Hello,

We build automated guided vehicles that carry pallets in warehouses. We need a drive module to bolt under them: two wheels, each driven on its own, so that equal speeds move the vehicle and unequal speeds turn the module beneath it. Casters steady the vehicle. We will take 300 modules a year.

Each module carries 1,200 kg. It should reach 1.8 m/s, give 550 N at the treads all day and 1,600 N for two seconds, and turn on the spot under full load, at least 120° each way. Our 48 V supply and two-channel drive allow 1.5 kW of motor output. To suit ISO 3691-4 the module must hold 700 N with the power off. It must also know its heading as soon as power returns.

It has to turn within a 450 mm circle, with its mounting face at most 270 mm above the floor and 25 mm clear underneath at all times. Our lift table takes 65 kg. The floors are dusty concrete, mopped daily, so everything electrical or lubricated needs IP54. At full load the wheels must keep their grip over 5 mm dips and 2.5 mm ridges.

Our chassis plate takes eight M8 screws from above on a 160 mm circle. It has a 12 mm centre bore and a 6 mm dowel 68 mm from the centre. Three round plugs with M20 x 1 locking rings, two for power and one for signals, come through it near the centre.

A failed motor must be replaceable on our bench without stripping the rest of its drive.

We can pay about 4,500 euros a module. We know you have the usual shop of a drive builder: welding, sheet work, machining, gear cutting and assembly, with forges, foundries, moulders, printers, hardeners and platers within reach.

Regards,
Vehicle engineering

**Design reasoning**

**What 1,200 kg does to two wheels**

Shared evenly, each 200 mm wheel carries 5.9 kN. The two wheels share a rigid axle line, so on a bad floor one wheel can take it all: 11.8 kN, 146.5 mm from the centre. That is a roll moment of 1,720 Nm, and it sizes the swivel and the suspension.

Each wheel needs 275 N x 0.1 m = 27.5 Nm steadily and 80 Nm for two seconds.

**Fitting two motors between two wheels**

| Choice | Taken | Alternative, and why it loses |
|---|---|---|
| Drive | geared servos | Direct hub motors: 27.5 Nm is 11.5 times a 2.4 Nm servo. Its stator and rotor weigh 1.95 kg and grow roughly with torque, so two come to 45 kg of the 65 allowed |
| Motor position | one ahead of the axle, one behind, facing opposite ways | Both on the axle: 2 x 179 + 2 x 63 = 484 mm wide, which sweeps 524 mm |
| Motor to axle | two spur stages with an idler | One 3:1 pair over 80.6 mm centres: its wheel is 121 mm across, but the other motor's side passes 40 mm from the axle |
| Suspension | plate hinged at the rear, sprung at the front | Four vertical columns: a 2 kN pull at the floor tilts the plate with 400 Nm, or 5.3 kN at each end of four 19 mm bushes. At friction 0.1 they hold back about 4 kN |
| Swivel | one row of balls with four-point contact | Plain thrust bearing: a load 146.5 mm out, on a 66 mm ball radius, lifts its far side |

The module is 356 mm wide and sweeps 2 x √(178² + 100²) = 408 mm.

**From 3,000 rpm to the floor**

At 1.8 m/s the wheels turn at 172 rpm, so a 3,000 rpm motor allows a ratio up to 17.4. Steady torque, at an assumed efficiency of 0.93, asks for at least 12.3. I take 51/34 x 42/21 x 90/18 = 15.

- Steady: 2.4 x 15 x 0.93 = 33.5 Nm a wheel. Peak: 7.2 x 15 x 0.93 = 100 Nm.
- Turning on the spot scrubs the treads. At friction 0.7 that is 0.7 x 5.9 kN x 63 mm / 4 = 65 Nm about each contact, or about 44 Nm of wheel torque. This is above the steady rating, so it may last only seconds.
- The motor's 3.2 Nm brake holds 48 Nm at the wheel.

The 5:1 stage is planetary and sits in the hub with its carrier fixed, so it adds no width. Two 85 x 110 x 13 bearings straddle the teeth. The tread's middle lies almost midway between them, and the inner one takes 55%: 6.5 kN with all the load on one wheel, before any side push at the floor.

The price decides two things here. The motors are catalogue servos in an 80 mm frame. The teeth are straight and run as hobbed or broached, with no ground flanks.

**A hinge in a 37 mm gap**

The hinge lies 101 mm behind the axle and 77 mm above it. Four die springs of 163 N/mm stand 195 and 137 mm ahead of it, preloaded by 2 mm. At full load they give 12.7 and 9.5 mm: 326 x (12.7 x 0.195 + 9.5 x 0.137) = 1,230 Nm, which balances 11.8 kN on a 105 mm arm. The plate then stands at 3.15° of its 4.8°. That leaves the wheels 5.7 mm down and 3.0 mm up.

Shoulder screws in the front posts hold the preload. Buffers on the second pair touch at 3.7°, and the front posts end the stroke with the front springs at 31% of their length.

Each hinge block stands between two lugs, so four bushes at ±40 and ±88 mm take the roll moment. If the springs take none of it, an outer bush sees 8.1 kN, plus 1.1 kN of direct load: 9.2 kN, or 34 MPa on 16 x 17 mm. The bushes are PTFE-lined and run dry.

**A swivel 23 mm high**

Thirty 8 mm balls run on a 132 mm circle. The worst ball takes about (11,770/30 + 4 x 1,724/(0.132 x 30)) / sin 45° = 3.0 kN. All three rings are therefore induction-hardened 1.5 mm deep, and their lands stand only 1 mm apart, so the grooves reach far round the balls. A pin in an arc groove stops the turn at ±140°.

The outer ring carries 182 teeth, and a 22-tooth pinion drives the heading encoder. Over 280° the encoder makes 6.4 turns, so it is a multi-turn absolute type.

**Making 300 a year**

The volume suits bar, tube and plate. Only the gear case, with its long rail, repays a pattern; a permanent metal mould for it would not pay at 600 a year.

| Pieces | Material | Process, and what it asks |
|---|---|---|
| Upper and lower plates | C45 | laser-cut, milled, drilled |
| Tie bar | S235 | laser-cut, drilled, tapped |
| Mounting flange, hub caps, spring posts | C45 | turned, then milled or drilled |
| Gear ring, races | 42CrMo4 | turned, ring teeth hobbed, raceways hardened and ground |
| Hinge brackets and blocks, pin saddle, gear covers | C45 | milled; hinge seats reamed |
| Hinge pin | hardened shaft steel | faced, flats milled, ground |
| Gear cases | ductile iron | sand-cast, milled |
| Heading pinion | C45 | turned, hobbed |
| Drive gears and shafts | 16MnCr5 | turned, hobbed, case-hardened; bores and journals ground |
| Carriers, carrier plates | 42CrMo4 | turned, seats ground |
| Hubs | 42CrMo4 | turned, ring teeth broached right through |
| Rims | S355 | turned from tube |
| Treads | PU rubber, 90 Shore A | pressed and cured on the rim |
| Cable clamps | PA12 | printed from powder |

Bought: servos, encoder, bearings, balls, seals, springs, buffers, bushes, connectors and fixings.

**Cables that wind with the turn**

Two power, two feedback and one heading cable are clamped on the tie bar. They rise as coils about the swivel's axis, through 76 mm holes, to three sockets flush in the flange. With at least 0.8 m free, 140° is at most 175° a metre.

**Building it, and getting a motor out**

1. Build each hub on its carrier and bolt it to its case. Add gears, cover and motor.
2. Line up both drives by the lower plate's dowels and screw the plate on.
3. Add hinge, posts and springs, then the upper plate with its slewing ring, then the flange with its looms.
4. Fit the tie bar, plug in the motors, and bolt on the wheels.

To change a motor, the motors are unplugged, the tie bar comes off and a key reaches the rail screws through holes in the upper plate. The sprung top lifts off in one piece and the drives part. The 36 mm pinion leaves through a 38 mm hole, so the gear cover stays on.

**Check against the brief**

| Target | Verdict |
|---|---|
| 1,200 kg | to be tested; raceway and wheel-bearing life need a rig |
| 1.8 m/s | met: 2.09 |
| 550 N steady, 1,600 N peak | met with both wheels loaded: 670 and 2,000; missed on a 3 mm step, where one wheel alone gives 335 and 1,000 |
| 1.5 kW at 48 V | met steadily: 2 x 2.4 Nm x 314 rad/s; 1,600 N uses it up at 0.87 m/s, so the buyer must say what the drive allows for two seconds |
| Turn on the spot, loaded | to be tested; about half the peak torque |
| 120° each way | met: 140° |
| Hold 700 N unpowered | met with both wheels loaded: 960; missed on a 3 mm step, where one wheel alone holds 480 |
| Heading at power-up | met: absolute encoder |
| 450 mm circle | met: 408, and about 415 at full stroke |
| Face at 270 mm | met: 241 unloaded |
| 25 mm clearance | to be measured under load: about 27 on new treads, under the rear motor's plug at full stroke, with the treads pressed in; 2 mm of wear uses that up and a longer stroke tips the plug lower, so the service manual must have the treads changed above 196 mm diameter, at a limit set from that measurement |
| 65 kg | estimated 55; to be weighed |
| IP54 | to be tested |
| 5 mm dips, 2.5 mm ridges | met only at nominal spring rate, when both wheels roll across together under light pull: 5.7 mm down, 3.0 up; missed with springs 10% soft, a usual tolerance, which leave 2.2 up; no margin at 550 N, which leaves 2.5 up; missed at peak pull, where 1,600 N x 177 mm loads the springs by another 283 Nm and uses up about 1.5 mm, and for a 5 mm dip under one wheel alone; a 2.5 mm ridge under one wheel nearly lifts the other |
| Chassis screws, bore, dowel, plugs | met: eight M8 threads on 160 mm, 12 mm pin, 6 mm hole at 68 mm, three M20 x 1 sockets |
| Motor change | met: the pinion clears its hole by 1 mm all round, and the gears stay in |
| 4,500 euros | not costed; catalogue servos, unground flanks and a sand-cast case serve it |

Two things must change before release:

- The axle cannot rock. A step of about 3 mm under one wheel puts all the load on it, so the axle must be made to rock far enough for the brief's dips and ridges under either wheel.
- The 37 mm gap keeps the module low but allows no longer stroke, and ridges load the springs hard. Gap, springs and stroke must grow until they cover dips and ridges at peak pull and with soft springs too, with 25 mm still clear underneath.

Trade-offs still open:

- The ring's teeth, the hinge and the springs lie open to dust. The hinge runs dry; the teeth must do so too, or be covered, to suit IP54.
- The flat treads will wear where vehicles often turn on the spot. How soon they lose their 2 mm has to be tested.

Open points, not yet in the model that follows:

- Rocking axle and longer stroke: whether they fit in the 29 mm left under 270 and the 2 mm left underneath, and what they add in weight and price, has to be worked out.

design.py (build123d, millimetres) builds the pieces and their assembly, and ends with product, the parts list, where each made piece names the folder of its shop programs. Its other words: bodies: what moves as one, the first standing still; joins: how the copies of a body hold; joints: a tree, each at 0 in the pose drawn; stops: copies that meet at the end of a range; couples: gears, screws, belts and cables; springs: their two ends; cables: drawn only; order: each copy with the way it comes from, and how far; show: about six seconds of the product at work; stands: false if it is held, hung or bolted down; mounted: what a wall, door or bench holds; bends: pressed aside as the other moves; part_of: the larger machine; yearly: how many are made in a year; spec: the ratings, loads, sizes and flows of such a product; drives: what moves each axis; tools: tool points with their payload. Part 1 of 2:

FILE: design.py
"""Twin-wheel differential drive module for an AGV: slewing ring, hinged suspension, two geared servo wheels."""

from math import acos, atan2, cos, degrees, hypot, pi, radians, sin, tan

from build123d import *


def polar(radius, angle):
    return radius * cos(radians(angle)), radius * sin(radians(angle))


def circle_of(diameter, count, start=0):
    return [polar(diameter / 2, start + 360 * k / count) for k in range(count)]


# ---------------------------------------------------------------- Shop standards
EDGE = 0.5  # lead-in chamfer
POINT = 140  # drill point
PITCH = {3: 0.5, 4: 0.7, 5: 0.8, 6: 1, 8: 1.25}
TAP_DRILL = {3: 2.5, 4: 3.3, 5: 4.2, 6: 5, 8: 6.8}
CLEARANCE = {3: 3.4, 4: 4.5, 5: 5.5, 6: 6.6, 8: 9}
COUNTERBORE = {3: 6.5, 5: 9.5, 6: 11, 8: 14}
HEAD = {3: 5.5, 4: 7, 5: 8.5, 6: 10, 8: 13}
HEX_KEY = {3: 2.5, 4: 3, 5: 4, 6: 5, 8: 6}
CHIP_ROOM = 2  # drilled below a blind thread or reamed seat
K5, PRESS, SLIP = 0.01, 0.045, 0.03  # on a shaft: bearing seat, interference, pilot's play
N7 = 0.02  # off a bore that holds a pin, or a bearing ring that turns
H7, G6 = 0.01, 0.02  # on a bore and off a shaft, where a bearing's standing ring slides
DOWEL_D, DOWEL_L, DOWEL_DEPTH = 6, 16, 8.5
PRESSURE_ANGLE, BACKLASH = 20, 0.08

# ---------------------------------------------------------------- Main sizes
WHEEL_D, TREAD_W, TRACK = 200, 63, 293
AXLE_Z = WHEEL_D / 2
LOWER_W, LOWER_L, LOWER_T, LOWER_TOP, LOWER_R = 226, 244, 15, 162, 4
NOTCH_W, NOTCH_END, NOTCH_END_R, NOTCH_R = 54, -63, 26, 2
CABLE_HOLE = 76
CABLE_EDGE = 3  # rounded underneath, where the cables lie against it
GAP = 37
UPPER_W, UPPER_FRONT, UPPER_T, UPPER_R = 212, -117, 19, 10
UPPER_SIDE_END = 66
UPPER_WAIST, UPPER_REAR_W = 76, 200
KEY_HOLE = 9  # over each rail screw: the sprung top lifts off the drives as one, and frees the motors
UPPER_Z = LOWER_TOP + GAP
DECK_Z = UPPER_Z + UPPER_T

# ---------------------------------------------------------------- Suspension
HINGE_Y, HINGE_Z, SWING = 101, 177, 4.8
KNUCKLE, BLOCK_W, REBATE = 32, 42, 2  # brackets and blocks stand against a step in their plates
UPPER_STEP, LOWER_STEP = HINGE_Y - KNUCKLE / 2, HINGE_Y - BLOCK_W / 2
LUG_X, LUG_W, LUG_H = 40, 16, UPPER_Z + REBATE - HINGE_Z
FORK, LUG_FOOT, LUG_BEVEL, BRIDGE = 32, -15, 1, 15  # the outer lug, and the bridge that joins it to the inner one
BLOCK_X, BRACKET_L = LUG_X + (LUG_W + FORK) / 2, FORK + 2 * LUG_W
LUG_SCREWS, LUG_SINK, LUG_THREAD = (-8, 8), 10, 11
PIN_D, PIN_PLAY, PIN_L, PIN_FLAT, PIN_FLAT_L = 16, 0.04, 2 * BLOCK_X + BRACKET_L, 7, 8
BUSH_D, BUSH_FLANGE, BUSH_FLANGE_T, END_PLAY = 18, 24, 1, 0.2  # ISO 3547, lined, needs no grease
BLOCK_TOP, BLOCK_BEVEL = 13, 1
BLOCK_L, BLOCK_FOOT = FORK - 2 * BUSH_FLANGE_T - END_PLAY, LOWER_TOP - REBATE - HINGE_Z
BLOCK_SCREWS, BLOCK_SINK, BLOCK_SET = [(x, y) for x in (-7.5, 7.5) for y in (-13.5, 13.5)], 6.2, 12
SADDLE_L, SADDLE_H, SADDLE_SCREWS = 60, -BLOCK_FOOT - PIN_D / 2 - 0.2, [(-20, 0), (20, 0)]  # shuts the gap under the pin
SPRING_X, SPRING_ROWS = 80, (-94, -36)
SPRINGS = [(side * SPRING_X, y) for y in SPRING_ROWS for side in (-1, 1)]
# The front springs give 21% of their length at rated load, 24% at the buffers and 31% at the posts; they bear 25.6% for long, 32% at most
SPRING_D, SPRING_BORE, SPRING_WIRE, SPRING_PITCH, SPRING_TURN = 40, 20.5, 5.3, 9.8, -150
SPRING_FREE, SPRING_RATE = 60, 163
LOWER_POCKET_D, UPPER_POCKET_D, LOWER_POCKET, UPPER_POCKET = 45, 42, 10, 11  # depths
SPIGOT_D, LOWER_SPIGOT, UPPER_SPIGOT = 19, 4, 2  # in each pocket, its face so far under the plate's
SPRING_Z, SPRING_L = LOWER_TOP - LOWER_POCKET, LOWER_POCKET + GAP + UPPER_POCKET
POST_D, POST_H, POST_FLATS, POST_FLAT_H = 18, 26, 16, 12
STUD_D, STUD_PITCH, STUD_L, STUD_RELIEF, POST_THREAD = 8, PITCH[8], 10.5, 2, 15
POST_Z = LOWER_TOP - LOWER_SPIGOT
POST_TOP = POST_Z + POST_H
REBOUND_D, REBOUND_L, REBOUND_HEAD, REBOUND_HEAD_H = 10, 30, 16, 4
REBOUND_SINK, REBOUND_SLOT, REBOUND_SWAY = 20, 11, 2.5  # the screw leans as the plate swings
BUFFER_D, BUFFER_H = 16, 8
POST = [(STUD_D, -STUD_L, -STUD_RELIEF, 0.7), (6.4, -STUD_RELIEF, 0), (POST_D, 0, POST_H)], []
BUSH = [(BUSH_D + PRESS, -LUG_W, 0, 0.3), (BUSH_FLANGE, 0, BUSH_FLANGE_T, 0.1)], [(PIN_D, -LUG_W, BUSH_FLANGE_T, 0.3)]
HINGE_PIN = [(PIN_D - PIN_PLAY, -PIN_L / 2, PIN_L / 2, 1)], []

# ---------------------------------------------------------------- Swivel; heights from the top of the upper plate
SWIVEL = 140  # each way
RING_M, RING_TEETH, HEADING_TEETH = 1, 182, 22
RING_FOOT, RING_TOP, FLANGE_D, FLANGE_TOP = 1, 15, 174, 23
CENTRE_PIN_D, CENTRE_PIN_L, CENTRE_PIN_UP = 12, 22, 5.5
BALL_D, BALL_CIRCLE, BALL_Z, BALLS = 8, 132, 7.5, 30
GROOVE_R, CONTACT_ANGLE, BALL_PLAY = 4.2, 45, 0.005  # four-point contact: each groove is a gothic arch
ARCH_OUT, ARCH_UP = polar(GROOVE_R - BALL_D / 2 - BALL_PLAY, CONTACT_ANGLE)  # each flank's centre lies so far beyond the ball's
SPACER_D, SPACER_L = 7, 5.7
RING_GAP = 1  # between the lands, which stand high enough to carry the balls with all the load on one wheel
RING_BORE, RACE_D, RACE_PILOT = BALL_CIRCLE + RING_GAP, BALL_CIRCLE - RING_GAP, 112
RACE_HRC, RACE_CASE = 56, 1.5  # all three rings are induction-hardened so deep under their raceways
RACE_SUNK, RACE_STEP, RACE_TOP, RACE_SPLIT, FLANGE_FOOT = 1.5, 3, 13.5, 0.1, 14
RACE_CIRCLE, RACE_SINK, UPPER_RACE_BORE = 96, 6.2, 81
RACE_SCREWS = circle_of(RACE_CIRCLE, 8, 22.5)
RING_SCREWS, FLANGE_SINK = circle_of(156, 8, 22.5), 3.5  # they only keep the flange on until the module is mounted
VEHICLE_HOLES = circle_of(160, 8)  # the vehicle's face: 8 x M8 on PCD 160, through the flange and the gear ring
CLOCK_HOLE, CLOCK_DEPTH = (68, 0), 5.5  # for the vehicle's 6 mm dowel
STOP_D, STOP_L, STOP_ANGLE, STOP_SLOT, STOP_DEPTH = 10, 16, 90, 10.6, 5.5
STOP_ARC = SWIVEL - degrees((STOP_SLOT - STOP_D) / RACE_CIRCLE)
SEAL_W, SEAL_H, SEAL_BACK, SEAL_LIP, SEAL_BENT, LOWER_SEAL, UPPER_SEAL = 4, 4, 1.5, 0.6, 0.2, 145, 120  # lip seals
NIPPLE_THREAD, NIPPLE_PITCH, NIPPLE_L, NIPPLE_Z = 8, 1, 5.5, -8.5  # DIN 71412, in the rear edge
GREASE_WAY, GREASE_TAP, GREASE_HOLE, GREASE_Y = NIPPLE_THREAD - NIPPLE_PITCH, 8, 3, 68  # it opens under the balls
SOCKET_CIRCLE, SOCKET_THREAD, SOCKET_PITCH, SOCKET_BODY = 50, 25, 1.5, 18
SOCKET_LOCK, LOCK_PITCH, LOCK_DEPTH, SOCKET_INSERT = 20, 1, 8, 16  # the vehicle's plugs screw into M20 x 1
POWER_ANGLES, SIGNAL_ANGLE = (330, 210), 90
SOCKETS = [polar(SOCKET_CIRCLE / 2, a) for a in (*POWER_ANGLES, SIGNAL_ANGLE)]
POWER_CONTACTS, SIGNAL_CONTACTS = [(3.6, 9, 3, 60), (1, 11, 2, 120)], [(1, 12, 14, 13), (1, 6.5, 8, 0)]  # d, circle, count, first angle
ENCODER_Y = -RING_M * (RING_TEETH + HEADING_TEETH) / 2
ENCODER_D, ENCODER_L, ENCODER_SEAT, ENCODER_SHAFT, ENCODER_PILOT = 38, 33, -8, 6, 20
ENCODER_POCKET, ENCODER_SLOT, PINION_ROOM, PINION_SUNK = 41, 8, 19, 3.5
ENCODER_HOLES, ENCODER_SINK = circle_of(30, 3, 90), 3.5  # a 38 mm encoder's face: pilot 20, 3 x M3 on PCD 30
ENCODER_SCREWS = ENCODER_HOLES[1:]  # the two that a key reaches beside the gear ring
GLAND_ANGLE, GLAND_DROP = -60, 27
PINION_SET_Z = -0.5
FLANGE = [(RING_BORE - SLIP, FLANGE_FOOT, RING_TOP, 0.3), (FLANGE_D, RING_TOP, FLANGE_TOP)], []
GEAR_RING = [(RING_M * (RING_TEETH + 2), RING_FOOT, RING_TOP, 0.3)], [(RING_BORE, RING_FOOT, RING_TOP, 0.3)]
LOWER_RACE = ([(RACE_D - SLIP, -RACE_SUNK, BALL_Z - RACE_SPLIT)],
              [(CABLE_HOLE, -RACE_SUNK, RACE_STEP), (RACE_PILOT, RACE_STEP, BALL_Z - RACE_SPLIT)])
UPPER_RACE = ([(RACE_PILOT - SLIP, RACE_STEP, BALL_Z + RACE_SPLIT), (RACE_D, BALL_Z + RACE_SPLIT, RACE_TOP, 0.3)],
              [(UPPER_RACE_BORE, RACE_STEP, RACE_TOP)])
HEADING_PINION = [(17, -3, 2), (RING_M * (HEADING_TEETH + 2), 2, RING_TOP, 0.3)], [(ENCODER_SHAFT, -3, RING_TOP, 0.3)]

# ---------------------------------------------------------------- Drive
# Its origin is on the axle, in the motor's flange face: X toward the motor, Y up, Z out to the wheel.
CASE_X, CASE_T = 68, 40
CASE_OUT = LOWER_W / 2 - CASE_X
CASE_NOSE, CASE_HEEL, CASE_FOOT, CASE_TOP = 120, -38, -50, LOWER_TOP - LOWER_T - AXLE_Z
RAIL_H, RAIL_END, RAIL_STEP, BOSS_END = 15, -LOWER_L / 2, 2, 58
RAIL_Y = CASE_TOP - RAIL_H
NOSE_R, FOOT_R, THROAT_R = 12, 6, 10
RAIL_SCREWS = [(x, 29) for x in (-65, -9.5, 9.5, 65)]  # X and Z
RAIL_DOWELS = [(x, 38) for x in (-48, 48)]
RAIL_SINK, RAIL_THREAD = 11, 14
TIE_SCREWS = [(x, z) for x in (-9.5, 9.5) for z in (24, 35)]
TIE_W, TIE_T, TIE_R, TIE_THREAD = 36, 8, 4, 13.5
TIE_TOP = AXLE_Z + CASE_FOOT
# Servo motor, 80 mm frame: pilot 70, holes on PCD 90, shaft 19 with key 6
MOTOR_AT, MOTOR_W, MOTOR_L = (80, -10), 80, 179
MOTOR_PILOT, MOTOR_PILOT_H, MOTOR_SHAFT, MOTOR_SHOULDER, MOTOR_SHAFT_L = 70, 3, 19, 4, 35
MOTOR_FLANGE, MOTOR_SEAM, MOTOR_CAP, MOTOR_FLAT, MOTOR_BORE = 9, (121, 124), 149.5, 52, 69
MOTOR_HOLES = circle_of(90, 4, 45)
MOTOR_SCREWS = [(MOTOR_AT[0] + x, MOTOR_AT[1] + y) for x, y in MOTOR_HOLES]
LONG_SCREWS = [p for p in MOTOR_SCREWS if p[0] > MOTOR_AT[0]]  # these pass through the cover into the case
SHORT_SCREWS = [p for p in MOTOR_SCREWS if p[0] < MOTOR_AT[0]]
PLUG_W, PLUG_H, POWER_PLUG, SIGNAL_PLUG = 30, 12, (-78, 20), (-132, 22)  # middle and length along the motor
PLUG_SCREWS, PLUG_SINK, PLUG_CABLE = [(-11, -5), (11, 3)], 6, 6
PLUG_NOSE = {POWER_PLUG: (16, 14), SIGNAL_PLUG: (12, 10)}
MOTOR_KEY, OUTPUT_KEY = (6, 25, 19.5, 3.5, 2.8), (5, 16, 23, 3, 2.3)  # DIN 6885: width, length, middle, depth in shaft and hub
MOTOR_SET_Z = 14
# Gear train: 51/34 x 42/21 x 90/18 = 15
FIRST_M, MOTOR_TEETH, IDLER_TEETH = 1, 34, 51
SECOND_M, IDLER_PINION_TEETH, OUTPUT_TEETH = 1.25, 21, 42
HUB_M, SUN_TEETH, PLANET_TEETH, HUB_TEETH = 1, 18, 36, 90  # straight teeth, so that the ring can be broached
FIRST_CENTRES = FIRST_M * (MOTOR_TEETH + IDLER_TEETH) / 2
SECOND_CENTRES = SECOND_M * (IDLER_PINION_TEETH + OUTPUT_TEETH) / 2
MOTOR_REACH = hypot(*MOTOR_AT)
IDLER_ANGLE = degrees(atan2(MOTOR_AT[1], MOTOR_AT[0])
                      + acos((SECOND_CENTRES**2 + MOTOR_REACH**2 - FIRST_CENTRES**2) / (2 * SECOND_CENTRES * MOTOR_REACH)))
IDLER_AT = polar(SECOND_CENTRES, IDLER_ANGLE)
PLANET_ANGLES = (90, 210, 330)
PLANETS = [polar(HUB_M * (SUN_TEETH + PLANET_TEETH) / 2, a) for a in PLANET_ANGLES]
# Inside the case
COVER_T, COVER_RIM, COVER_R, COVER_PLAY, ROOM_FLOOR = 12, 3, 6, 0.2, 36
COVER_AT = ((CASE_NOSE + CASE_HEEL) / 2, (CASE_TOP + CASE_FOOT) / 2)
COVER_L, COVER_W = CASE_NOSE - CASE_HEEL - 2 * COVER_RIM, CASE_TOP - CASE_FOOT - 2 * COVER_RIM
COVER_SCREWS = [(-28, 37), (-28, -40), (35, 37), (35, -40), (104, 36)]
COVER_DOWELS, COVER_SINK, COVER_THREAD, PINION_HOLE = [(-29, -22), (86, 37)], 5.5, 11, 38
GEAR_ROOMS = [((0, 0), 59), (IDLER_AT, 57), (MOTOR_AT, 40)]
SMALL_BEARING, SUN_BEARING, WHEEL_BEARING = (10, 22, 6), (20, 32, 7), (85, 110, 13)  # the ring that turns is pressed, the other slides
SHIM = (16.1, 21.9, 0.5)  # DIN 988, behind the outer rings in the cover, picked from 0.2 to 0.8 thick to set each shaft's end play
BEARING_RELIEF, RELIEF_DEPTH = 19, 0.6
COVER_SEAT = COVER_T - SMALL_BEARING[2]
SHIM_SEAT, BEARING_SHOULDER = COVER_SEAT - SHIM[2], 13
SECOND_FACE, FIRST_FACE, OUTPUT_HUB_END, SUN_SEAT = (13, 24), (25, 35), 33, 43
IDLER_SEAT, OUTPUT_SEAT = 16, 14
CARRIER_PILOT, CARRIER_SINK, CARRIER_THREAD = 45, 10, 8.5
CARRIER_SCREWS = [polar(38, a) for a in (60, 90, 120, 240, 270, 300)]
MOTOR_PINION = ([(30, MOTOR_SHOULDER, SECOND_FACE[1]), (FIRST_M * (MOTOR_TEETH + 2), SECOND_FACE[1], FIRST_FACE[1], 0.3)],
                [(MOTOR_SHAFT, MOTOR_SHOULDER, FIRST_FACE[1])])
IDLER_SHAFT = [(SMALL_BEARING[0] + K5, COVER_SEAT, COVER_T), (BEARING_SHOULDER, COVER_T, SECOND_FACE[0], 0.2),
               (SECOND_M * (IDLER_PINION_TEETH + 2), SECOND_FACE[0], FIRST_FACE[0], 0.3), (IDLER_SEAT + PRESS, *FIRST_FACE),
               (BEARING_SHOULDER, FIRST_FACE[1], ROOM_FLOOR, 0.2), (SMALL_BEARING[0] + K5, ROOM_FLOOR, ROOM_FLOOR + SMALL_BEARING[2])], []
IDLER_WHEEL = [(FIRST_M * (IDLER_TEETH + 2), *FIRST_FACE, 0.3)], [(IDLER_SEAT, *FIRST_FACE)]
OUTPUT_GEAR = ([(SECOND_M * (OUTPUT_TEETH + 2), *SECOND_FACE, 0.3), (24, SECOND_FACE[1], OUTPUT_HUB_END)],
               [(OUTPUT_SEAT, SECOND_FACE[0], OUTPUT_HUB_END, 0.3)])
# Inside the wheel
WHEEL_IN, WHEEL_OUT = (TRACK - TREAD_W) / 2 - CASE_X, (TRACK + TREAD_W) / 2 - CASE_X
HUB_FACE, HUB_END, HUB_D, HUB_FLANGE, HUB_SHOULDER, RIM_D = (72, 88), 103, 122, 146, 60, 154
INNER_SEAT, OUTER_SEAT = HUB_FACE[0] - WHEEL_BEARING[2], HUB_FACE[1] + WHEEL_BEARING[2]
RING_FACE, HUB_ABUTMENT = (HUB_FACE[0] + 1, HUB_FACE[1] - 1), 104  # the teeth stand back from the bearings' inner rings
LIP_SEAL, ABUTMENT = (95, 115, 8), 91
PLATE_PILOT, PLATE_PILOT_H = 74, 2
PLANET_PIN, PLANET_PIN_L, PLANET_PIN_DEPTH, PLANET_W, PLANET_ROOM = 12, 30, 8, 13.8, 40
NEEDLE_D, NEEDLE_L, THRUST_D, THRUST_T = 18, 12, 26, 1  # HK 1212, AS 1226
PLATE_PIN_DEPTH = PLANET_PIN_L - PLANET_PIN_DEPTH - (HUB_FACE[1] - HUB_FACE[0])
CARRIER_PIN_HOLE, PLATE_PIN_HOLE = PLANET_PIN_DEPTH - 0.3, PLATE_PIN_DEPTH + CHIP_ROOM  # a pin stops in the carrier, and is clear in the plate
PLANET_PIN_FIT = 0.03  # tight in the carrier, free in its plate
PLANET_Z = sum(HUB_FACE) / 2
PLATE_SCREWS, PLATE_SINK, PLATE_THREAD = circle_of(61, 3, PLANET_ANGLES[0] + 60), 8.5, 14.5
CAP_SCREWS, CAP_T, CAP_THREAD = circle_of(116, 12, 15), 2.5, 9
RIM_SCREWS, RIM_SINK = circle_of(136, 8), 15
RIM_GROOVE_W, RIM_GROOVE_DEPTH, RIM_GROOVE_PITCH = 5, 1.5, 10  # they key the tread
RIM_GROOVES = [(RIM_D - 2 * RIM_GROOVE_DEPTH, z - RIM_GROOVE_W / 2, z + RIM_GROOVE_W / 2)
               for z in ((WHEEL_IN + WHEEL_OUT) / 2 + k * RIM_GROOVE_PITCH for k in (-1, 0, 1))]
SUN_SHAFT = [(SMALL_BEARING[0] + K5, COVER_SEAT, COVER_T),
             (OUTPUT_SEAT + 0.02, COVER_T, OUTPUT_HUB_END), (24, OUTPUT_HUB_END, SUN_SEAT),
             (SUN_BEARING[0] + K5, SUN_SEAT, SUN_SEAT + SUN_BEARING[2]), (15, SUN_SEAT + SUN_BEARING[2], HUB_FACE[0] + 0.5),
             (HUB_M * (SUN_TEETH + 2) - 0.1, HUB_FACE[0] + 0.5, HUB_FACE[1] - 0.5)], []
PLANET = [(HUB_M * (PLANET_TEETH + 2), -PLANET_W / 2, PLANET_W / 2)], [(NEEDLE_D - N7, -PLANET_W / 2, PLANET_W / 2)]
CARRIER_END = HUB_FACE[1] + PLATE_PILOT_H - 0.2
CARRIER = ([(CARRIER_PILOT - SLIP, CASE_OUT - 4, CASE_OUT), (LIP_SEAL[0], CASE_OUT, INNER_SEAT - 1), (ABUTMENT, INNER_SEAT - 1, INNER_SEAT, 0.2),
            (WHEEL_BEARING[0] - G6, INNER_SEAT, HUB_FACE[0], 0.2), (WHEEL_BEARING[0] - 1, HUB_FACE[0], CARRIER_END)],
           [(SUN_BEARING[1] + H7, CASE_OUT - 4, SUN_SEAT + SUN_BEARING[2]), (29, SUN_SEAT + SUN_BEARING[2], HUB_FACE[1]),
            (PLATE_PILOT, HUB_FACE[1], CARRIER_END, 0.3)])
CARRIER_PLATE = ([(PLATE_PILOT - G6, HUB_FACE[1], HUB_FACE[1] + PLATE_PILOT_H, 0.3), (WHEEL_BEARING[0] - G6, HUB_FACE[1] + PLATE_PILOT_H, OUTER_SEAT),
                  (ABUTMENT, OUTER_SEAT, OUTER_SEAT + 3)], [(29, HUB_FACE[1], OUTER_SEAT + 3)])
HUB = ([(HUB_FLANGE, WHEEL_IN, HUB_SHOULDER), (HUB_D - SLIP, HUB_SHOULDER, HUB_END)],
       [(LIP_SEAL[1], WHEEL_IN, WHEEL_IN + LIP_SEAL[2]), (WHEEL_BEARING[1] - N7, WHEEL_IN + LIP_SEAL[2], HUB_FACE[0]),
        (HUB_ABUTMENT, HUB_FACE[0], RING_FACE[0], 0.2), (HUB_M * (HUB_TEETH - 2), *RING_FACE, 0.3),
        (HUB_ABUTMENT, RING_FACE[1], HUB_FACE[1], 0.2), (WHEEL_BEARING[1] - N7, HUB_FACE[1], HUB_END)])
HUB_CAP = ([(WHEEL_BEARING[1] - 2 * SLIP, OUTER_SEAT + 0.3, HUB_END), (HUB_D - 0.4, HUB_END, HUB_END + CAP_T, 0.2), (108, HUB_END + CAP_T, WHEEL_OUT, 2)],
           [(96, OUTER_SEAT + 0.3, HUB_END + CAP_T)])
RIM = [(RIM_D, WHEEL_IN, WHEEL_OUT, 0)], [(HUB_FLANGE + 1, WHEEL_IN, HUB_SHOULDER), (HUB_D, HUB_SHOULDER, WHEEL_OUT)]
TREAD_R, TREAD_COMPOUND = 2, "polyurethane (AU), 90 Shore A"  # it gives 1.6 mm, 7% of its thickness, under 600 kg

# ---------------------------------------------------------------- Cables; coils and clamps between the motors
POWER_CABLE, SIGNAL_CABLE, HEADING_CABLE = 10, 6, 4
POWER_COIL, SIGNAL_COIL, COIL_PITCH = 31, 20, 22  # radii about the swivel's axis
CLAMP_ENDS, CLAMP_W, CLAMP_H, CLAMP_SINK, CLAMP_GRIP = (24, 67), 10, 8, 3.2, 0.4
CLAMP_SIGNAL, CLAMP_COUPLING, CLAMP_SCREWS = 46, 61, [(39.5, 0), (52.5, 0)]
CLAMP_Z = TIE_TOP + CLAMP_H
COUPLING_D, COUPLING_NECK, COUPLING_ENDS, COUPLING_THREAD, COUPLING_PITCH, COUPLING_DEPTH = 10, 8, (-15, 12), 8, 1, 6  # M8, IEC 61076-2-104
ELBOW_Y, ELBOW_H = COUPLING_ENDS[0] - 12, 16

RAIL_SCREWS_ON_PLATE = [(side * (CASE_X + z), side * x) for side in (-1, 1) for x, z in RAIL_SCREWS]
RAIL_DOWELS_ON_PLATE = [(side * (CASE_X + z), side * x) for side in (-1, 1) for x, z in RAIL_DOWELS]
TIE_HOLES = [(side * (CASE_X + z), side * x) for side in (-1, 1) for x, z in TIE_SCREWS]
CLAMP_HOLES = [(side * x, y) for side in (-1, 1) for x, y in CLAMP_SCREWS]
BLOCK_HOLES = [(side * BLOCK_X + x, HINGE_Y + y) for side in (-1, 1) for x, y in BLOCK_SCREWS]
SADDLE_HOLES = [(x, HINGE_Y + y) for x, y in SADDLE_SCREWS]
BRACKET_THREADS = [(y, end * (FORK + LUG_W) / 2) for end in (-1, 1) for y in LUG_SCREWS]
LUG_HOLES = [(side * BLOCK_X + x, HINGE_Y + y) for side in (-1, 1) for y, x in BRACKET_THREADS]


# ---------------------------------------------------------------- Sketches and features
def contour(steps, side):
    """Radius and height along stepped diameters (d, from, to, chamfer): side 1 outside, -1 in a bore."""
    points = []
    for k, (d, z0, z1, *given) in enumerate(steps):
        r, edge = d / 2, given[0] if given else EDGE
        first = edge and (k == 0 or side * (d - steps[k - 1][0]) > 0)
        last = edge and (k == len(steps) - 1 or side * (d - steps[k + 1][0]) > 0)
        points += [(r - side * edge, z0), (r, z0 + edge)] if first else [(r, z0)]
        points += [(r, z1 - edge), (r - side * edge, z1)] if last else [(r, z1)]
    return points


def half_section(outside, inside=()):
    """The section of a turned piece, to be revolved about Z."""
    outer, inner = contour(outside, 1), contour(inside, -1)
    start, end = outer[0][1], outer[-1][1]
    if not inside:
        inner = [(0, start), (0, end)]
    elif inside[-1][2] < end:  # a blind recess
        d, _, floor = inside[-1]
        inner = inner[:-2] + [(d / 2, floor), (0, floor), (0, end)]
    with BuildSketch(Plane.XZ) as section:
        with BuildLine():
            Polyline(*outer, *inner[::-1], close=True)
        make_face()
    return section.sketch


def rounded_outline(corners):
    """A face through (x, y, corner radius)."""
    with BuildSketch() as outline:
        Polygon(*[c[:2] for c in corners], align=None)
        for x, y, radius in corners:
            if radius:
                fillet(outline.vertices().sort_by_distance((x, y, 0))[0], radius)
    return outline.sketch


def flank(module, teeth, low, high, thinner):
    """Radius and half the tooth's angle at three points of an involute flank."""
    pitch, alpha = module * teeth / 2, radians(PRESSURE_ANGLE)
    base = pitch * cos(alpha)
    start = max(low, base)
    half = (pi * module / 2 - thinner) / (2 * pitch) + tan(alpha) - alpha
    radii = [start, start + 0.4 * (high - start), high]
    return [(r, degrees(half - tan(acos(base / r)) + acos(base / r))) for r in radii]


def tooth_gaps(module, teeth, z):
    """All that lies round the teeth of a spur gear, at height z, with a tooth on +X."""
    root, step = module * (teeth / 2 - 1.25), 360 / teeth
    side = flank(module, teeth, root, module * (teeth / 2 + 1.1), BACKLASH)
    foot = [(root, side[0][1])] if root < side[0][0] - 0.01 else []
    edges = []
    for k in range(teeth):
        falling = [(*polar(r, k * step + a), z) for r, a in side[::-1] + foot]
        rising = [(*polar(r, (k + 1) * step - a), z) for r, a in foot + side]
        next_tip = (*polar(side[-1][0], (k + 1) * step + side[-1][1]), z)
        floor = falling[len(side) - 1:] + rising[:len(foot) + 1]
        edges += [Edge.make_three_point_arc(*falling[:3]), *(Edge.make_line(*pair) for pair in zip(floor, floor[1:])),
                  Edge.make_three_point_arc(*rising[-3:]), Edge.make_line(rising[-1], next_tip)]
    return Face(Wire.make_circle(module * (teeth / 2 + 3), level(z)), [Wire(edges)])


def broach_outline():
    """The broach for the hub's inner teeth, with one of its own teeth on +X."""
    side = flank(HUB_M, HUB_TEETH, HUB_M * (HUB_TEETH / 2 - 1.1), HUB_M * (HUB_TEETH / 2 + 1.25), -BACKLASH)
    tooth = [(r, -a) for r, a in side] + side[::-1]
    return [polar(r, a + 360 * k / HUB_TEETH) for k in range(HUB_TEETH) for r, a in tooth]


def drilled(d, depth, pointed=True):
    """A blind hole with its drill point, down from the origin."""
    tip = pointed * d / 2 / tan(radians(POINT / 2))
    with BuildPart(mode=Mode.PRIVATE) as hole:
        with BuildSketch(Plane.XZ):
            Polygon((0, 0), (0, -depth - tip), (d / 2, -depth), (d / 2, 0), align=None)
        revolve(axis=Axis.Z)
    return hole.part


def tapped(size, depth):
    """A blind thread, at its major diameter, over its tap-drill hole."""
    return drilled(TAP_DRILL[size], depth + CHIP_ROOM) + Pos(0, 0, -depth / 2) * Cylinder(size / 2, depth, mode=Mode.PRIVATE)


def cut_at(plane, spots, tool):
    """Subtracts a hole from the part in hand at each spot of a plane."""
    with Locations(*[plane.location * Pos(*spot) for spot in spots]):
        add(tool, mode=Mode.SUBTRACT)


def level(z):
    return Plane.XY.offset(z)


def underside(z):
    """A face that looks down, with x and y as seen from above once y is negated."""
    return Plane((0, 0, z), (1, 0, 0), (0, 0, -1))


def from_below(spots):
    return [(x, -y) for x, y in spots]


def bore(d, z0, z1, spots=((0, 0),), mode=Mode.SUBTRACT):
    """Plain cylinders from z0 to z1, cut from the part in hand or added to it."""
    with Locations(*[(x, y, (z0 + z1) / 2) for x, y in spots]):
        Cylinder(d / 2, abs(z1 - z0), mode=mode)


def lead_in(d, z, way, spots=((0, 0),)):
    """Chamfers the mouths of bores in a face at height z that looks up (way 1) or down (-1)."""
    with Locations(*[(x, y, z - way * EDGE / 2) for x, y in spots]):
        Cone(*(d / 2, d / 2 + EDGE)[::way], EDGE, mode=Mode.SUBTRACT)


def counterbored(size, top, bottom, sink, spots):
    """Holes for cap screws, with the heads sunk into the face at top."""
    bore(CLEARANCE[size], top, bottom, spots)
    bore(COUNTERBORE[size], top, top + (sink if bottom > top else -sink), spots)


def annulus(outer, inner, z, spots=((0, 0),)):
    with BuildSketch(level(z)) as rings, Locations(*spots):
        Circle(outer / 2)
        Circle(inner / 2, mode=Mode.SUBTRACT)
    return rings.sketch


def raceway(side):
    """The section of the balls' groove: side 1 in the outer ring, -1 in the inner."""
    with BuildSketch(Plane.XZ) as arch:
        for flank_side, mode in ((1, Mode.ADD), (-1, Mode.INTERSECT)):
            with Locations((BALL_CIRCLE / 2 - side * ARCH_OUT, BALL_Z - flank_side * ARCH_UP)):
                Circle(GROOVE_R, mode=mode)
    return arch.sketch


def keyway(key, shaft_d):
    """A hub's keyway, toward +X."""
    Box(shaft_d / 2 + key[4], key[0], 200, align=(Align.MIN, Align.CENTER, Align.CENTER), mode=Mode.SUBTRACT)


def key_outline(key, shaft_d):
    """A round-ended key on the floor of its seat, on the +X side of the shaft."""
    with BuildSketch(Plane((shaft_d / 2 - key[3], 0, key[2]), (0, 0, 1), (1, 0, 0))) as outline:
        SlotOverall(key[1], key[0])
    return outline.sketch


# ---------------------------------------------------------------- Swivel
def make_mounting_flange():
    with BuildPart() as flange:
        revolve(half_section(*FLANGE), Axis.Z)
        counterbored(6, FLANGE_TOP, FLANGE_FOOT, FLANGE_SINK, RING_SCREWS)
        bore(CLEARANCE[8], FLANGE_FOOT, FLANGE_TOP, VEHICLE_HOLES)
        bore(CENTRE_PIN_D - N7, FLANGE_FOOT, FLANGE_TOP)
        cut_at(level(FLANGE_TOP), [CLOCK_HOLE], drilled(DOWEL_D, CLOCK_DEPTH))
        bore(SOCKET_THREAD, FLANGE_FOOT, FLANGE_TOP, SOCKETS)
        with BuildSketch(level(FLANGE_FOOT)):  # the stop pin's groove
            with BuildLine(mode=Mode.PRIVATE) as path:
                CenterArc((0, 0), RACE_CIRCLE / 2, STOP_ANGLE - STOP_ARC, 2 * STOP_ARC)
            SlotArc(path.edge(), STOP_SLOT)
        extrude(amount=STOP_DEPTH, dir=(0, 0, 1), mode=Mode.SUBTRACT)
        extrude(annulus(UPPER_SEAL + SEAL_W, UPPER_SEAL - SEAL_W, RACE_TOP), SEAL_H, mode=Mode.SUBTRACT)
    return flange.part


def make_gear_ring():
    with BuildPart() as ring:
        revolve(half_section(*GEAR_RING), Axis.Z)
        revolve(raceway(1), Axis.Z, mode=Mode.SUBTRACT)
        bore(6, RING_FOOT, RING_TOP, RING_SCREWS)
        bore(8, RING_FOOT, RING_TOP, VEHICLE_HOLES)
        extrude(tooth_gaps(RING_M, RING_TEETH, RING_FOOT), RING_TOP - RING_FOOT, dir=(0, 0, 1), mode=Mode.SUBTRACT)
    return ring.part


def make_lower_race():
    with BuildPart() as race:
        revolve(half_section(*LOWER_RACE), Axis.Z)
        revolve(raceway(-1), Axis.Z, mode=Mode.SUBTRACT)
        bore(CLEARANCE[6], -RACE_SUNK, RACE_STEP, RACE_SCREWS)
    return race.part


def make_upper_race():
    with BuildPart() as race:
        revolve(half_section(*UPPER_RACE), Axis.Z)
        revolve(raceway(-1), Axis.Z, mode=Mode.SUBTRACT)
        counterbored(6, RACE_TOP, RACE_STEP, RACE_SINK, RACE_SCREWS)
        bore(STOP_D - N7, RACE_STEP, RACE_TOP, [polar(RACE_CIRCLE / 2, STOP_ANGLE)])
    return race.part


def make_heading_pinion():
    with BuildPart() as pinion:
        revolve(half_section(*HEADING_PINION), Axis.Z)
        _, z0, z1, _ = HEADING_PINION[0][1]
        extrude(tooth_gaps(RING_M, HEADING_TEETH, z0), z1 - z0, dir=(0, 0, 1), mode=Mode.SUBTRACT)
        with BuildSketch(Plane.YZ), Locations((0, PINION_SET_Z)):
            Circle(3 / 2)
        extrude(amount=10, mode=Mode.SUBTRACT)
    return pinion.part


def upper_outline():
    half, rear = UPPER_W / 2, LOWER_L / 2
    right = [(half, UPPER_FRONT, UPPER_R), (half, UPPER_SIDE_END, UPPER_R), (UPPER_REAR_W / 2, UPPER_WAIST, UPPER_R), (UPPER_REAR_W / 2, rear, LOWER_R)]
    return right + [(-x, y, r) for x, y, r in right[::-1]]


def make_upper_plate():
    """Its top is z = 0."""
    encoder = [(0, ENCODER_Y)]
    with BuildPart() as plate:
        extrude(rounded_outline(upper_outline()), UPPER_T, dir=(0, 0, -1))
        bore(CABLE_HOLE, -UPPER_T, 0)
        lead_in(CABLE_HOLE, -UPPER_T, -1)
        # Slewing ring
        bore(RACE_D, -RACE_SUNK, 0)
        lead_in(RACE_D, 0, 1)
        bore(6, -UPPER_T, 0, RACE_SCREWS)
        extrude(annulus(LOWER_SEAL + SEAL_W, LOWER_SEAL - SEAL_W, RING_FOOT), -SEAL_H, mode=Mode.SUBTRACT)
        rear = Plane((0, LOWER_L / 2, NIPPLE_Z), (1, 0, 0), (0, 1, 0))
        cut_at(rear, [(0, 0)], drilled(GREASE_WAY, LOWER_L / 2 - GREASE_Y))
        cut_at(rear, [(0, 0)], drilled(NIPPLE_THREAD, GREASE_TAP, False))
        bore(GREASE_HOLE, NIPPLE_Z, 0, [(0, GREASE_Y)])
        # Heading encoder
        for width, top in ((ENCODER_POCKET, ENCODER_SEAT), (ENCODER_SLOT, 0)):
            with BuildSketch(level(-UPPER_T)), Locations((0, ENCODER_Y - 20)):
                SlotCenterToCenter(40, width, rotation=90)
            extrude(amount=UPPER_T + top, mode=Mode.SUBTRACT)
        bore(ENCODER_PILOT, ENCODER_SEAT, ENCODER_SEAT + 2, encoder)
        bore(PINION_ROOM, -PINION_SUNK, 0, encoder)
        counterbored(3, 0, ENCODER_SEAT, ENCODER_SINK, [(x, ENCODER_Y + y) for x, y in ENCODER_SCREWS])
        # Springs and rebound screws
        bore(UPPER_POCKET_D, -UPPER_T, UPPER_SPIGOT - UPPER_T, SPRINGS)
        extrude(annulus(UPPER_POCKET_D, SPIGOT_D, -UPPER_T, SPRINGS), UPPER_POCKET, mode=Mode.SUBTRACT)
        fronts = [(x, y + REBOUND_SWAY / 2) for x, y in SPRINGS[:2]]
        bore(REBOUND_SINK, -REBOUND_HEAD_H, 0, fronts)
        with BuildSketch(), Locations(*fronts):
            SlotCenterToCenter(REBOUND_SWAY, REBOUND_SLOT, rotation=90)
        extrude(amount=-UPPER_T, mode=Mode.SUBTRACT)
        # Hinge brackets, and the way to the rail screws
        bore(KEY_HOLE, -UPPER_T, 0, RAIL_SCREWS_ON_PLATE)
        with Locations((0, UPPER_STEP, -UPPER_T)):
            Box(UPPER_W, 2 * KNUCKLE, REBATE, align=(Align.CENTER, Align.MIN, Align.MIN), mode=Mode.SUBTRACT)
        counterbored(8, 0, -UPPER_T, LUG_SINK, LUG_HOLES)
    return plate.part


# ---------------------------------------------------------------- Suspension
def lower_outline():
    half, end, notch = LOWER_W / 2, LOWER_L / 2, NOTCH_W / 2
    right = [(notch, -end, NOTCH_R), (half, -end, LOWER_R), (half, end, LOWER_R)]
    return right + [(-x, y, r) for x, y, r in right[::-1]] + [(side * notch, NOTCH_END, NOTCH_END_R) for side in (-1, 1)]


def make_lower_plate():
    """Its top is z = 0."""
    with BuildPart() as plate:
        extrude(rounded_outline(lower_outline()), LOWER_T, dir=(0, 0, -1))
        bore(CABLE_HOLE, -LOWER_T, 0)
        fillet(plate.edges().filter_by(GeomType.CIRCLE).group_by(Axis.Z)[0].sort_by(SortBy.RADIUS)[-1], CABLE_EDGE)
        lead_in(CABLE_HOLE, 0, 1)
        bore(LOWER_POCKET_D, -LOWER_SPIGOT, 0, SPRINGS)
        extrude(annulus(LOWER_POCKET_D, SPIGOT_D, 0, SPRINGS), -LOWER_POCKET, mode=Mode.SUBTRACT)
        bore(STUD_D, -LOWER_T, 0, SPRINGS)
        counterbored(8, 0, -LOWER_T, RAIL_SINK, RAIL_SCREWS_ON_PLATE)
        bore(DOWEL_D + N7, -LOWER_T, 0, RAIL_DOWELS_ON_PLATE)
        lead_in(DOWEL_D + N7, -LOWER_T, -1, RAIL_DOWELS_ON_PLATE)
        with Locations((0, LOWER_STEP, 0)):
            Box(LOWER_W, 2 * KNUCKLE, REBATE, align=(Align.CENTER, Align.MIN, Align.MAX), mode=Mode.SUBTRACT)
        bore(6, -LOWER_T, 0, BLOCK_HOLES)
        bore(5, -LOWER_T, 0, SADDLE_HOLES)
    return plate.part


def make_hinge_bracket():
    """Two lugs on a bridge; the pin runs along Z, and +Y is up."""
    half = BRACKET_L / 2
    with BuildPart() as bracket:
        with Locations((0, LUG_FOOT, 0)):
            Box(KNUCKLE, LUG_H - LUG_FOOT, 2 * half, align=(Align.CENTER, Align.MIN, Align.CENTER))
        chamfer(bracket.edges().group_by(Axis.Y)[0], LUG_BEVEL)
        with Locations((0, BRIDGE, 0)):
            Box(KNUCKLE, KNUCKLE, FORK, align=(Align.CENTER, Align.MAX, Align.CENTER), mode=Mode.SUBTRACT)
        bore(BUSH_D, -half, half)
        for way in (-1, 1):
            lead_in(BUSH_D, way * FORK / 2, -way)
        cut_at(Plane((0, LUG_H, 0), (1, 0, 0), (0, 1, 0)), BRACKET_THREADS, tapped(8, LUG_THREAD))
    return bracket.part


def make_hinge_bush():
    with BuildPart() as bush:
        revolve(half_section(*BUSH), Axis.Z)
    return bush.part


def make_hinge_pin():
    with BuildPart() as pin:
        revolve(half_section(*HINGE_PIN), Axis.Z)
        with Locations(*[(0, PIN_FLAT, end * BLOCK_X) for end in (-1, 1)]):
            Box(PIN_D, PIN_D, PIN_FLAT_L, align=(Align.CENTER, Align.MIN, Align.CENTER), mode=Mode.SUBTRACT)
    return pin.part


def make_hinge_block():
    """The pin passes through the origin, along X; the set screw comes from the rear."""
    with BuildPart() as block:
        with Locations((0, 0, BLOCK_FOOT)):
            Box(BLOCK_L, BLOCK_W, BLOCK_TOP - BLOCK_FOOT, align=(Align.CENTER, Align.CENTER, Align.MIN))
        chamfer(block.edges().group_by(Axis.Z)[-1], BLOCK_BEVEL)
        Cylinder((PIN_D - N7) / 2, BLOCK_L, rotation=(0, 90, 0), mode=Mode.SUBTRACT)
        for way in (-1, 1):
            with Locations(Plane.YZ.offset(way * (BLOCK_L - EDGE) / 2)):
                Cone(*((PIN_D - N7) / 2, PIN_D / 2 + EDGE)[::way], EDGE, mode=Mode.SUBTRACT)
        counterbored(6, BLOCK_TOP, BLOCK_FOOT, BLOCK_SINK, BLOCK_SCREWS)
        with BuildSketch(Plane.XZ):
            Circle(5 / 2)
        extrude(amount=-BLOCK_W / 2, mode=Mode.SUBTRACT)
    return block.part


def make_pin_saddle():
    with BuildPart() as saddle:
        Box(SADDLE_L, BLOCK_W, SADDLE_H, align=(Align.CENTER, Align.CENTER, Align.MIN))
        counterbored(5, SADDLE_H, 0, COVER_SINK, SADDLE_SCREWS)
    return saddle.part


def make_spring_post():
    with BuildPart() as post:
        revolve(half_section(*POST), Axis.Z)
        with Locations(*[(side * (POST_FLATS + POST_D) / 2, 0, POST_H - POST_FLAT_H / 2) for side in (-1, 1)]):
            Box(POST_D, POST_D, POST_FLAT_H, mode=Mode.SUBTRACT)
        cut_at(level(POST_H), [(0, 0)], tapped(8, POST_THREAD))
    return post.part


# ---------------------------------------------------------------- Gear case
def case_outline():
    return [(CASE_NOSE, CASE_FOOT, FOOT_R), (CASE_NOSE, CASE_TOP, NOSE_R), (RAIL_END, CASE_TOP, 0),
            (RAIL_END, RAIL_Y, 0), (CASE_HEEL, RAIL_Y, THROAT_R), (CASE_HEEL, CASE_FOOT, FOOT_R)]


def cover_outline(play):
    x, y = COVER_L / 2 - play, COVER_W / 2 - play
    return [(COVER_AT[0] + i * x, COVER_AT[1] + j * y, COVER_R - play) for i, j in ((1, -1), (1, 1), (-1, 1), (-1, -1))]


def relief_outline():
    """The outer face is set back everywhere but on the rail and round the carrier."""
    far, low = CASE_NOSE + 20, CASE_FOOT - 20
    return [(far, low, 0), (far, RAIL_Y, 0), (BOSS_END, RAIL_Y, THROAT_R), (BOSS_END, low, 0)]


def make_gear_case():
    top, foot = Plane((0, CASE_TOP, 0), (1, 0, 0), (0, 1, 0)), Plane((0, CASE_FOOT, 0), (1, 0, 0), (0, -1, 0))
    floor, seat = underside(COVER_T), ROOM_FLOOR + SMALL_BEARING[2]
    with BuildPart() as case:
        extrude(rounded_outline(case_outline()), CASE_OUT)
        extrude(level(CASE_T) * rounded_outline(relief_outline()), CASE_OUT - CASE_T, mode=Mode.SUBTRACT)
        with Locations((CASE_HEEL, 0, 0)):
            Box(LOWER_L, LOWER_L, RAIL_STEP, align=(Align.MAX, Align.CENTER, Align.MIN), mode=Mode.SUBTRACT)
        fillet(case.edges().filter_by(Axis.Y).group_by(Axis.X)[0], LOWER_R)
        # Gear room
        extrude(rounded_outline(cover_outline(0)), COVER_T, mode=Mode.SUBTRACT)
        for centre, d in GEAR_ROOMS:
            bore(d, COVER_T, ROOM_FLOOR, [centre])
        bore(SMALL_BEARING[1] + H7, ROOM_FLOOR, seat, [IDLER_AT])
        bore(BEARING_RELIEF, seat, seat + RELIEF_DEPTH, [IDLER_AT])
        lead_in(SMALL_BEARING[1], ROOM_FLOOR, -1, [IDLER_AT])
        bore(CARRIER_PILOT, ROOM_FLOOR, CASE_OUT)
        lead_in(CARRIER_PILOT, CASE_OUT, 1)
        counterbored(6, COVER_T, CASE_OUT, CARRIER_SINK, CARRIER_SCREWS)
        cut_at(floor, from_below(COVER_SCREWS), tapped(5, COVER_THREAD))
        cut_at(floor, from_below(LONG_SCREWS), tapped(6, COVER_THREAD))
        cut_at(floor, from_below(COVER_DOWELS), drilled(DOWEL_D - N7, DOWEL_DEPTH + 1))
        # Lower plate and tie bar
        cut_at(top, from_below(RAIL_SCREWS[1:]), tapped(8, RAIL_THREAD))
        cut_at(top, from_below(RAIL_SCREWS[:1]), drilled(8, RAIL_H))
        cut_at(top, from_below(RAIL_DOWELS), drilled(DOWEL_D - N7, DOWEL_DEPTH + 1))
        cut_at(foot, TIE_SCREWS, tapped(6, TIE_THREAD))
    return case.part


def make_gear_cover():
    seats = [(0, 0), IDLER_AT]
    with BuildPart() as cover:
        extrude(rounded_outline(cover_outline(COVER_PLAY)), COVER_T)
        bore(MOTOR_PILOT, 0, MOTOR_PILOT_H + 0.5, [MOTOR_AT])
        lead_in(MOTOR_PILOT, 0, -1, [MOTOR_AT])
        bore(PINION_HOLE, 0, COVER_T, [MOTOR_AT])
        bore(SMALL_BEARING[1] + H7, SHIM_SEAT, COVER_T, seats)
        lead_in(SMALL_BEARING[1], COVER_T, 1, seats)
        counterbored(5, 0, COVER_T, COVER_SINK, COVER_SCREWS)
        bore(6, 0, COVER_T, SHORT_SCREWS)
        bore(CLEARANCE[6], 0, COVER_T, LONG_SCREWS)
        bore(DOWEL_D + N7, 0, COVER_T, COVER_DOWELS)
    return cover.part


def tie_outline():
    x, y = LOWER_W / 2, TIE_W / 2
    return [(x, -y, TIE_R), (x, y, TIE_R), (-x, y, TIE_R), (-x, -y, TIE_R)]


def make_tie_bar():
    with BuildPart() as bar:
        extrude(rounded_outline(tie_outline()), TIE_T)
        bore(CLEARANCE[6], 0, TIE_T, TIE_HOLES)
        bore(3, 0, TIE_T, CLAMP_HOLES)
    return bar.part


def make_cable_clamp():
    """One of two like halves; they meet at z = 0, and the cables run along Y."""
    start, end = CLAMP_ENDS
    with BuildPart() as clamp:
        with Locations((start, 0, 0)):
            Box(end - start, CLAMP_W, CLAMP_H, align=(Align.MIN, Align.CENTER, Align.MIN))
        fillet(clamp.edges().filter_by(Axis.Z), 1)
        with BuildSketch(Plane.XZ):
            for x, d in ((POWER_COIL, POWER_CABLE - CLAMP_GRIP), (CLAMP_SIGNAL, SIGNAL_CABLE - CLAMP_GRIP), (CLAMP_COUPLING, COUPLING_NECK)):
                with Locations((x, 0)):
                    Circle(d / 2)
        extrude(amount=CLAMP_W, both=True, mode=Mode.SUBTRACT)
        counterbored(3, CLAMP_H, 0, CLAMP_SINK, CLAMP_SCREWS)
    return clamp.part


# ---------------------------------------------------------------- Gears
def cut_teeth(module, teeth, step):
    """Cuts the teeth across one step (d, from, to) of the blank in hand."""
    extrude(tooth_gaps(module, teeth, step[1]), step[2] - step[1], dir=(0, 0, 1), mode=Mode.SUBTRACT)


def make_motor_pinion():
    with BuildPart() as pinion:
        revolve(half_section(*MOTOR_PINION), Axis.Z)
        keyway(MOTOR_KEY, MOTOR_SHAFT)
        with BuildSketch(Plane.XZ), Locations((0, MOTOR_SET_Z)):
            Circle(5 / 2)
        extrude(amount=-20, mode=Mode.SUBTRACT)
        cut_teeth(FIRST_M, MOTOR_TEETH, MOTOR_PINION[0][1])
    return pinion.part


def make_idler_shaft():
    with BuildPart() as shaft:
        revolve(half_section(*IDLER_SHAFT), Axis.Z)
        cut_teeth(SECOND_M, IDLER_PINION_TEETH, IDLER_SHAFT[0][2])
    return shaft.part

def make_idler_wheel():
    with BuildPart() as wheel:
        revolve(half_section(*IDLER_WHEEL), Axis.Z)
        cut_teeth(FIRST_M, IDLER_TEETH, IDLER_WHEEL[0][0])
    return wheel.part


def make_output_gear():
    with BuildPart() as gear:
        revolve(half_section(*OUTPUT_GEAR), Axis.Z)
        keyway(OUTPUT_KEY, OUTPUT_SEAT)
        cut_teeth(SECOND_M, OUTPUT_TEETH, OUTPUT_GEAR[0][0])
    return gear.part


def make_sun_shaft():
    with BuildPart() as shaft:
        revolve(half_section(*SUN_SHAFT), Axis.Z)
        extrude(key_outline(OUTPUT_KEY, OUTPUT_SEAT), OUTPUT_KEY[0], mode=Mode.SUBTRACT)
        cut_teeth(HUB_M, SUN_TEETH, SUN_SHAFT[0][-1])
    return shaft.part


def make_planet():
    with BuildPart() as planet:
        revolve(half_section(*PLANET), Axis.Z)
        cut_teeth(HUB_M, PLANET_TEETH, PLANET[0][0])
    return planet.part


# ---------------------------------------------------------------- Wheel
def make_carrier():
    with BuildPart() as carrier:
        revolve(half_section(*CARRIER), Axis.Z)
        bore(PLANET_ROOM, HUB_FACE[0], CARRIER_END, PLANETS)
        cut_at(level(HUB_FACE[0]), PLANETS, drilled(PLANET_PIN - PLANET_PIN_FIT, CARRIER_PIN_HOLE))
        cut_at(level(HUB_FACE[1]), PLATE_SCREWS, tapped(8, PLATE_THREAD))
        cut_at(underside(CASE_OUT), from_below(CARRIER_SCREWS), tapped(6, CARRIER_THREAD))
    return carrier.part


def make_carrier_plate():
    back = CARRIER_PLATE[0][-1][2]
    with BuildPart() as plate:
        revolve(half_section(*CARRIER_PLATE), Axis.Z)
        cut_at(underside(HUB_FACE[1]), from_below(PLANETS), drilled(PLANET_PIN + PLANET_PIN_FIT, PLATE_PIN_HOLE))
        counterbored(8, back, HUB_FACE[1], PLATE_SINK, PLATE_SCREWS)
    return plate.part


def make_hub():
    with BuildPart() as hub:
        revolve(half_section(*HUB), Axis.Z)
        bore(6, WHEEL_IN, HUB_SHOULDER, RIM_SCREWS)
        cut_at(level(HUB_END), CAP_SCREWS, tapped(3, CAP_THREAD))
        with BuildSketch(level(RING_FACE[0])):
            Polygon(*broach_outline(), align=None)
        extrude(amount=RING_FACE[1] - RING_FACE[0], mode=Mode.SUBTRACT)
    return hub.part


def make_hub_cap():
    with BuildPart() as cap:
        revolve(half_section(*HUB_CAP), Axis.Z)
        bore(CLEARANCE[3], HUB_END, HUB_END + CAP_T, CAP_SCREWS)
    return cap.part


def make_rim():
    with BuildPart() as rim:
        revolve(half_section(*RIM), Axis.Z)
        for d, z0, z1 in RIM_GROOVES:
            extrude(annulus(RIM_D, d, z0), z1 - z0, mode=Mode.SUBTRACT)
        counterbored(6, WHEEL_OUT, HUB_SHOULDER, RIM_SINK, RIM_SCREWS)
    return rim.part


def make_tread():
    with BuildPart() as tread:
        with BuildSketch(Plane.XZ) as section:
            with Locations((RIM_D / 2, WHEEL_IN)):
                Rectangle((WHEEL_D - RIM_D) / 2, TREAD_W, align=Align.MIN)
            fillet(section.vertices().group_by(Axis.X)[-1], TREAD_R)
        revolve(axis=Axis.Z)
        for d, z0, z1 in RIM_GROOVES:
            extrude(annulus(RIM_D, d, z0), z1 - z0)
    return tread.part


# ---------------------------------------------------------------- Bought: servo motor, flange face at z = 0
def motor_section(stepped):
    """The square frame with its corners cleared for the screws; the rear parts have a second step."""
    half, flat = MOTOR_W / 2, MOTOR_FLAT / 2
    if stepped:
        corner = [(half, 16.5, 0), (half - 5, 16.5, 0), (half - 5, flat - 0.5, 0), (flat - 0.5, flat - 0.5, 3), (flat - 0.5, half - 1.5, 0)]
    else:
        corner = [(half, flat, 1), (flat, flat, 4), (flat, half, 1)]
    upper = corner + [(-x, y, r) for x, y, r in corner[::-1]]
    return rounded_outline(upper + [(-x, -y, r) for x, y, r in upper])


def plug_place(plug):
    """A plug hangs under the motor: its Z points down, its X away from the axle."""
    return Plane((0, -MOTOR_W / 2, plug[0]), (1, 0, 0), (0, -1, 0))


def plug_nose(plug, play):
    """The keyed section of a motor plug."""
    x, y = (size / 2 - play for size in PLUG_NOSE[plug])
    return rounded_outline([(x, -y, 1), (x, y - 3, 0), (x - 3, y, 0), (-x, y, 1), (-x, -y, 1)])


def make_motor_housing():
    with BuildPart() as housing:
        bore(MOTOR_PILOT - SLIP, 0, MOTOR_PILOT_H, mode=Mode.ADD)
        with BuildSketch():
            RectangleRounded(MOTOR_W - 2, MOTOR_W - 2, 4)
        extrude(amount=-1.5)
        with BuildSketch(level(-1.5)):
            RectangleRounded(MOTOR_W, MOTOR_W, 5)
        extrude(amount=1.5 - MOTOR_FLANGE)
        for stepped, start, end in ((False, MOTOR_FLANGE, MOTOR_SEAM[0]), (True, *MOTOR_SEAM), (False, MOTOR_SEAM[1], MOTOR_CAP)):
            extrude(level(-end) * motor_section(stepped), end - start, dir=(0, 0, 1))
        bore(CLEARANCE[6], -MOTOR_FLANGE, 0, MOTOR_HOLES)
        # Inside
        bore(MOTOR_BORE, -105, -14)
        bore(60, -138, -105)
        bore(47, -14, 0)
        bore(35, -MOTOR_CAP, -138)
        bore(24.2, 0, MOTOR_PILOT_H)
        for plug in (POWER_PLUG, SIGNAL_PLUG):
            extrude(plug_place(plug) * plug_nose(plug, 0), 4, dir=(0, 1, 0), mode=Mode.SUBTRACT)
            cut_at(plug_place(plug), PLUG_SCREWS, drilled(3, 5))
    return housing.part


def make_motor_cap():
    with BuildPart() as cap:
        extrude(level(-MOTOR_L) * motor_section(True), MOTOR_L - MOTOR_CAP, dir=(0, 0, 1))
        bore(62, 2.5 - MOTOR_L, -MOTOR_CAP)
    return cap.part


def make_motor_stator():
    """Twelve teeth between the two winding heads."""
    with BuildPart() as stator:
        revolve(half_section([(64, -103, -93, 3), (MOTOR_BORE, -93, -27), (64, -27, -17, 3)],
                             [(46, -103, -93, 2), (41, -93, -27), (46, -27, -17, 2)]), Axis.Z)
        with Locations((0, 0, -60)), PolarLocations(20.5, 12):
            Box(4, 2, 66, mode=Mode.SUBTRACT)
    return stator.part


def make_motor_rotor():
    with BuildPart() as rotor:
        revolve(half_section([(8.95, -170, -150), (14.95, -150, -107), (22, -107, -92), (40, -92, -28), (25, -28, -14.1),
                              (19.95, -14.1, 0.1), (24, 0.1, MOTOR_SHOULDER, 0.2), (MOTOR_SHAFT - K5, MOTOR_SHOULDER, MOTOR_SHAFT_L)]), Axis.Z)
        extrude(key_outline(MOTOR_KEY, MOTOR_SHAFT), MOTOR_KEY[0], mode=Mode.SUBTRACT)
    return rotor.part


def make_motor_brake():
    """Magnet body, armature, friction disc and end plate."""
    with BuildPart() as brake:
        revolve(half_section([(58, -138, -120), (54, -120, -119.5, 0), (58, -119.5, -115.5), (48, -115.5, -112), (58, -112, -109)],
                             [(15.2, -138, -109)]), Axis.Z)
    return brake.part


def make_motor_encoder():
    with BuildPart() as encoder:
        revolve(half_section([(46, -173, -MOTOR_CAP - 3, 1), (54, -MOTOR_CAP - 3, -MOTOR_CAP)],
                             [(9, -173, -MOTOR_CAP - 2), (20, -MOTOR_CAP - 2, -MOTOR_CAP)]), Axis.Z)
    return encoder.part
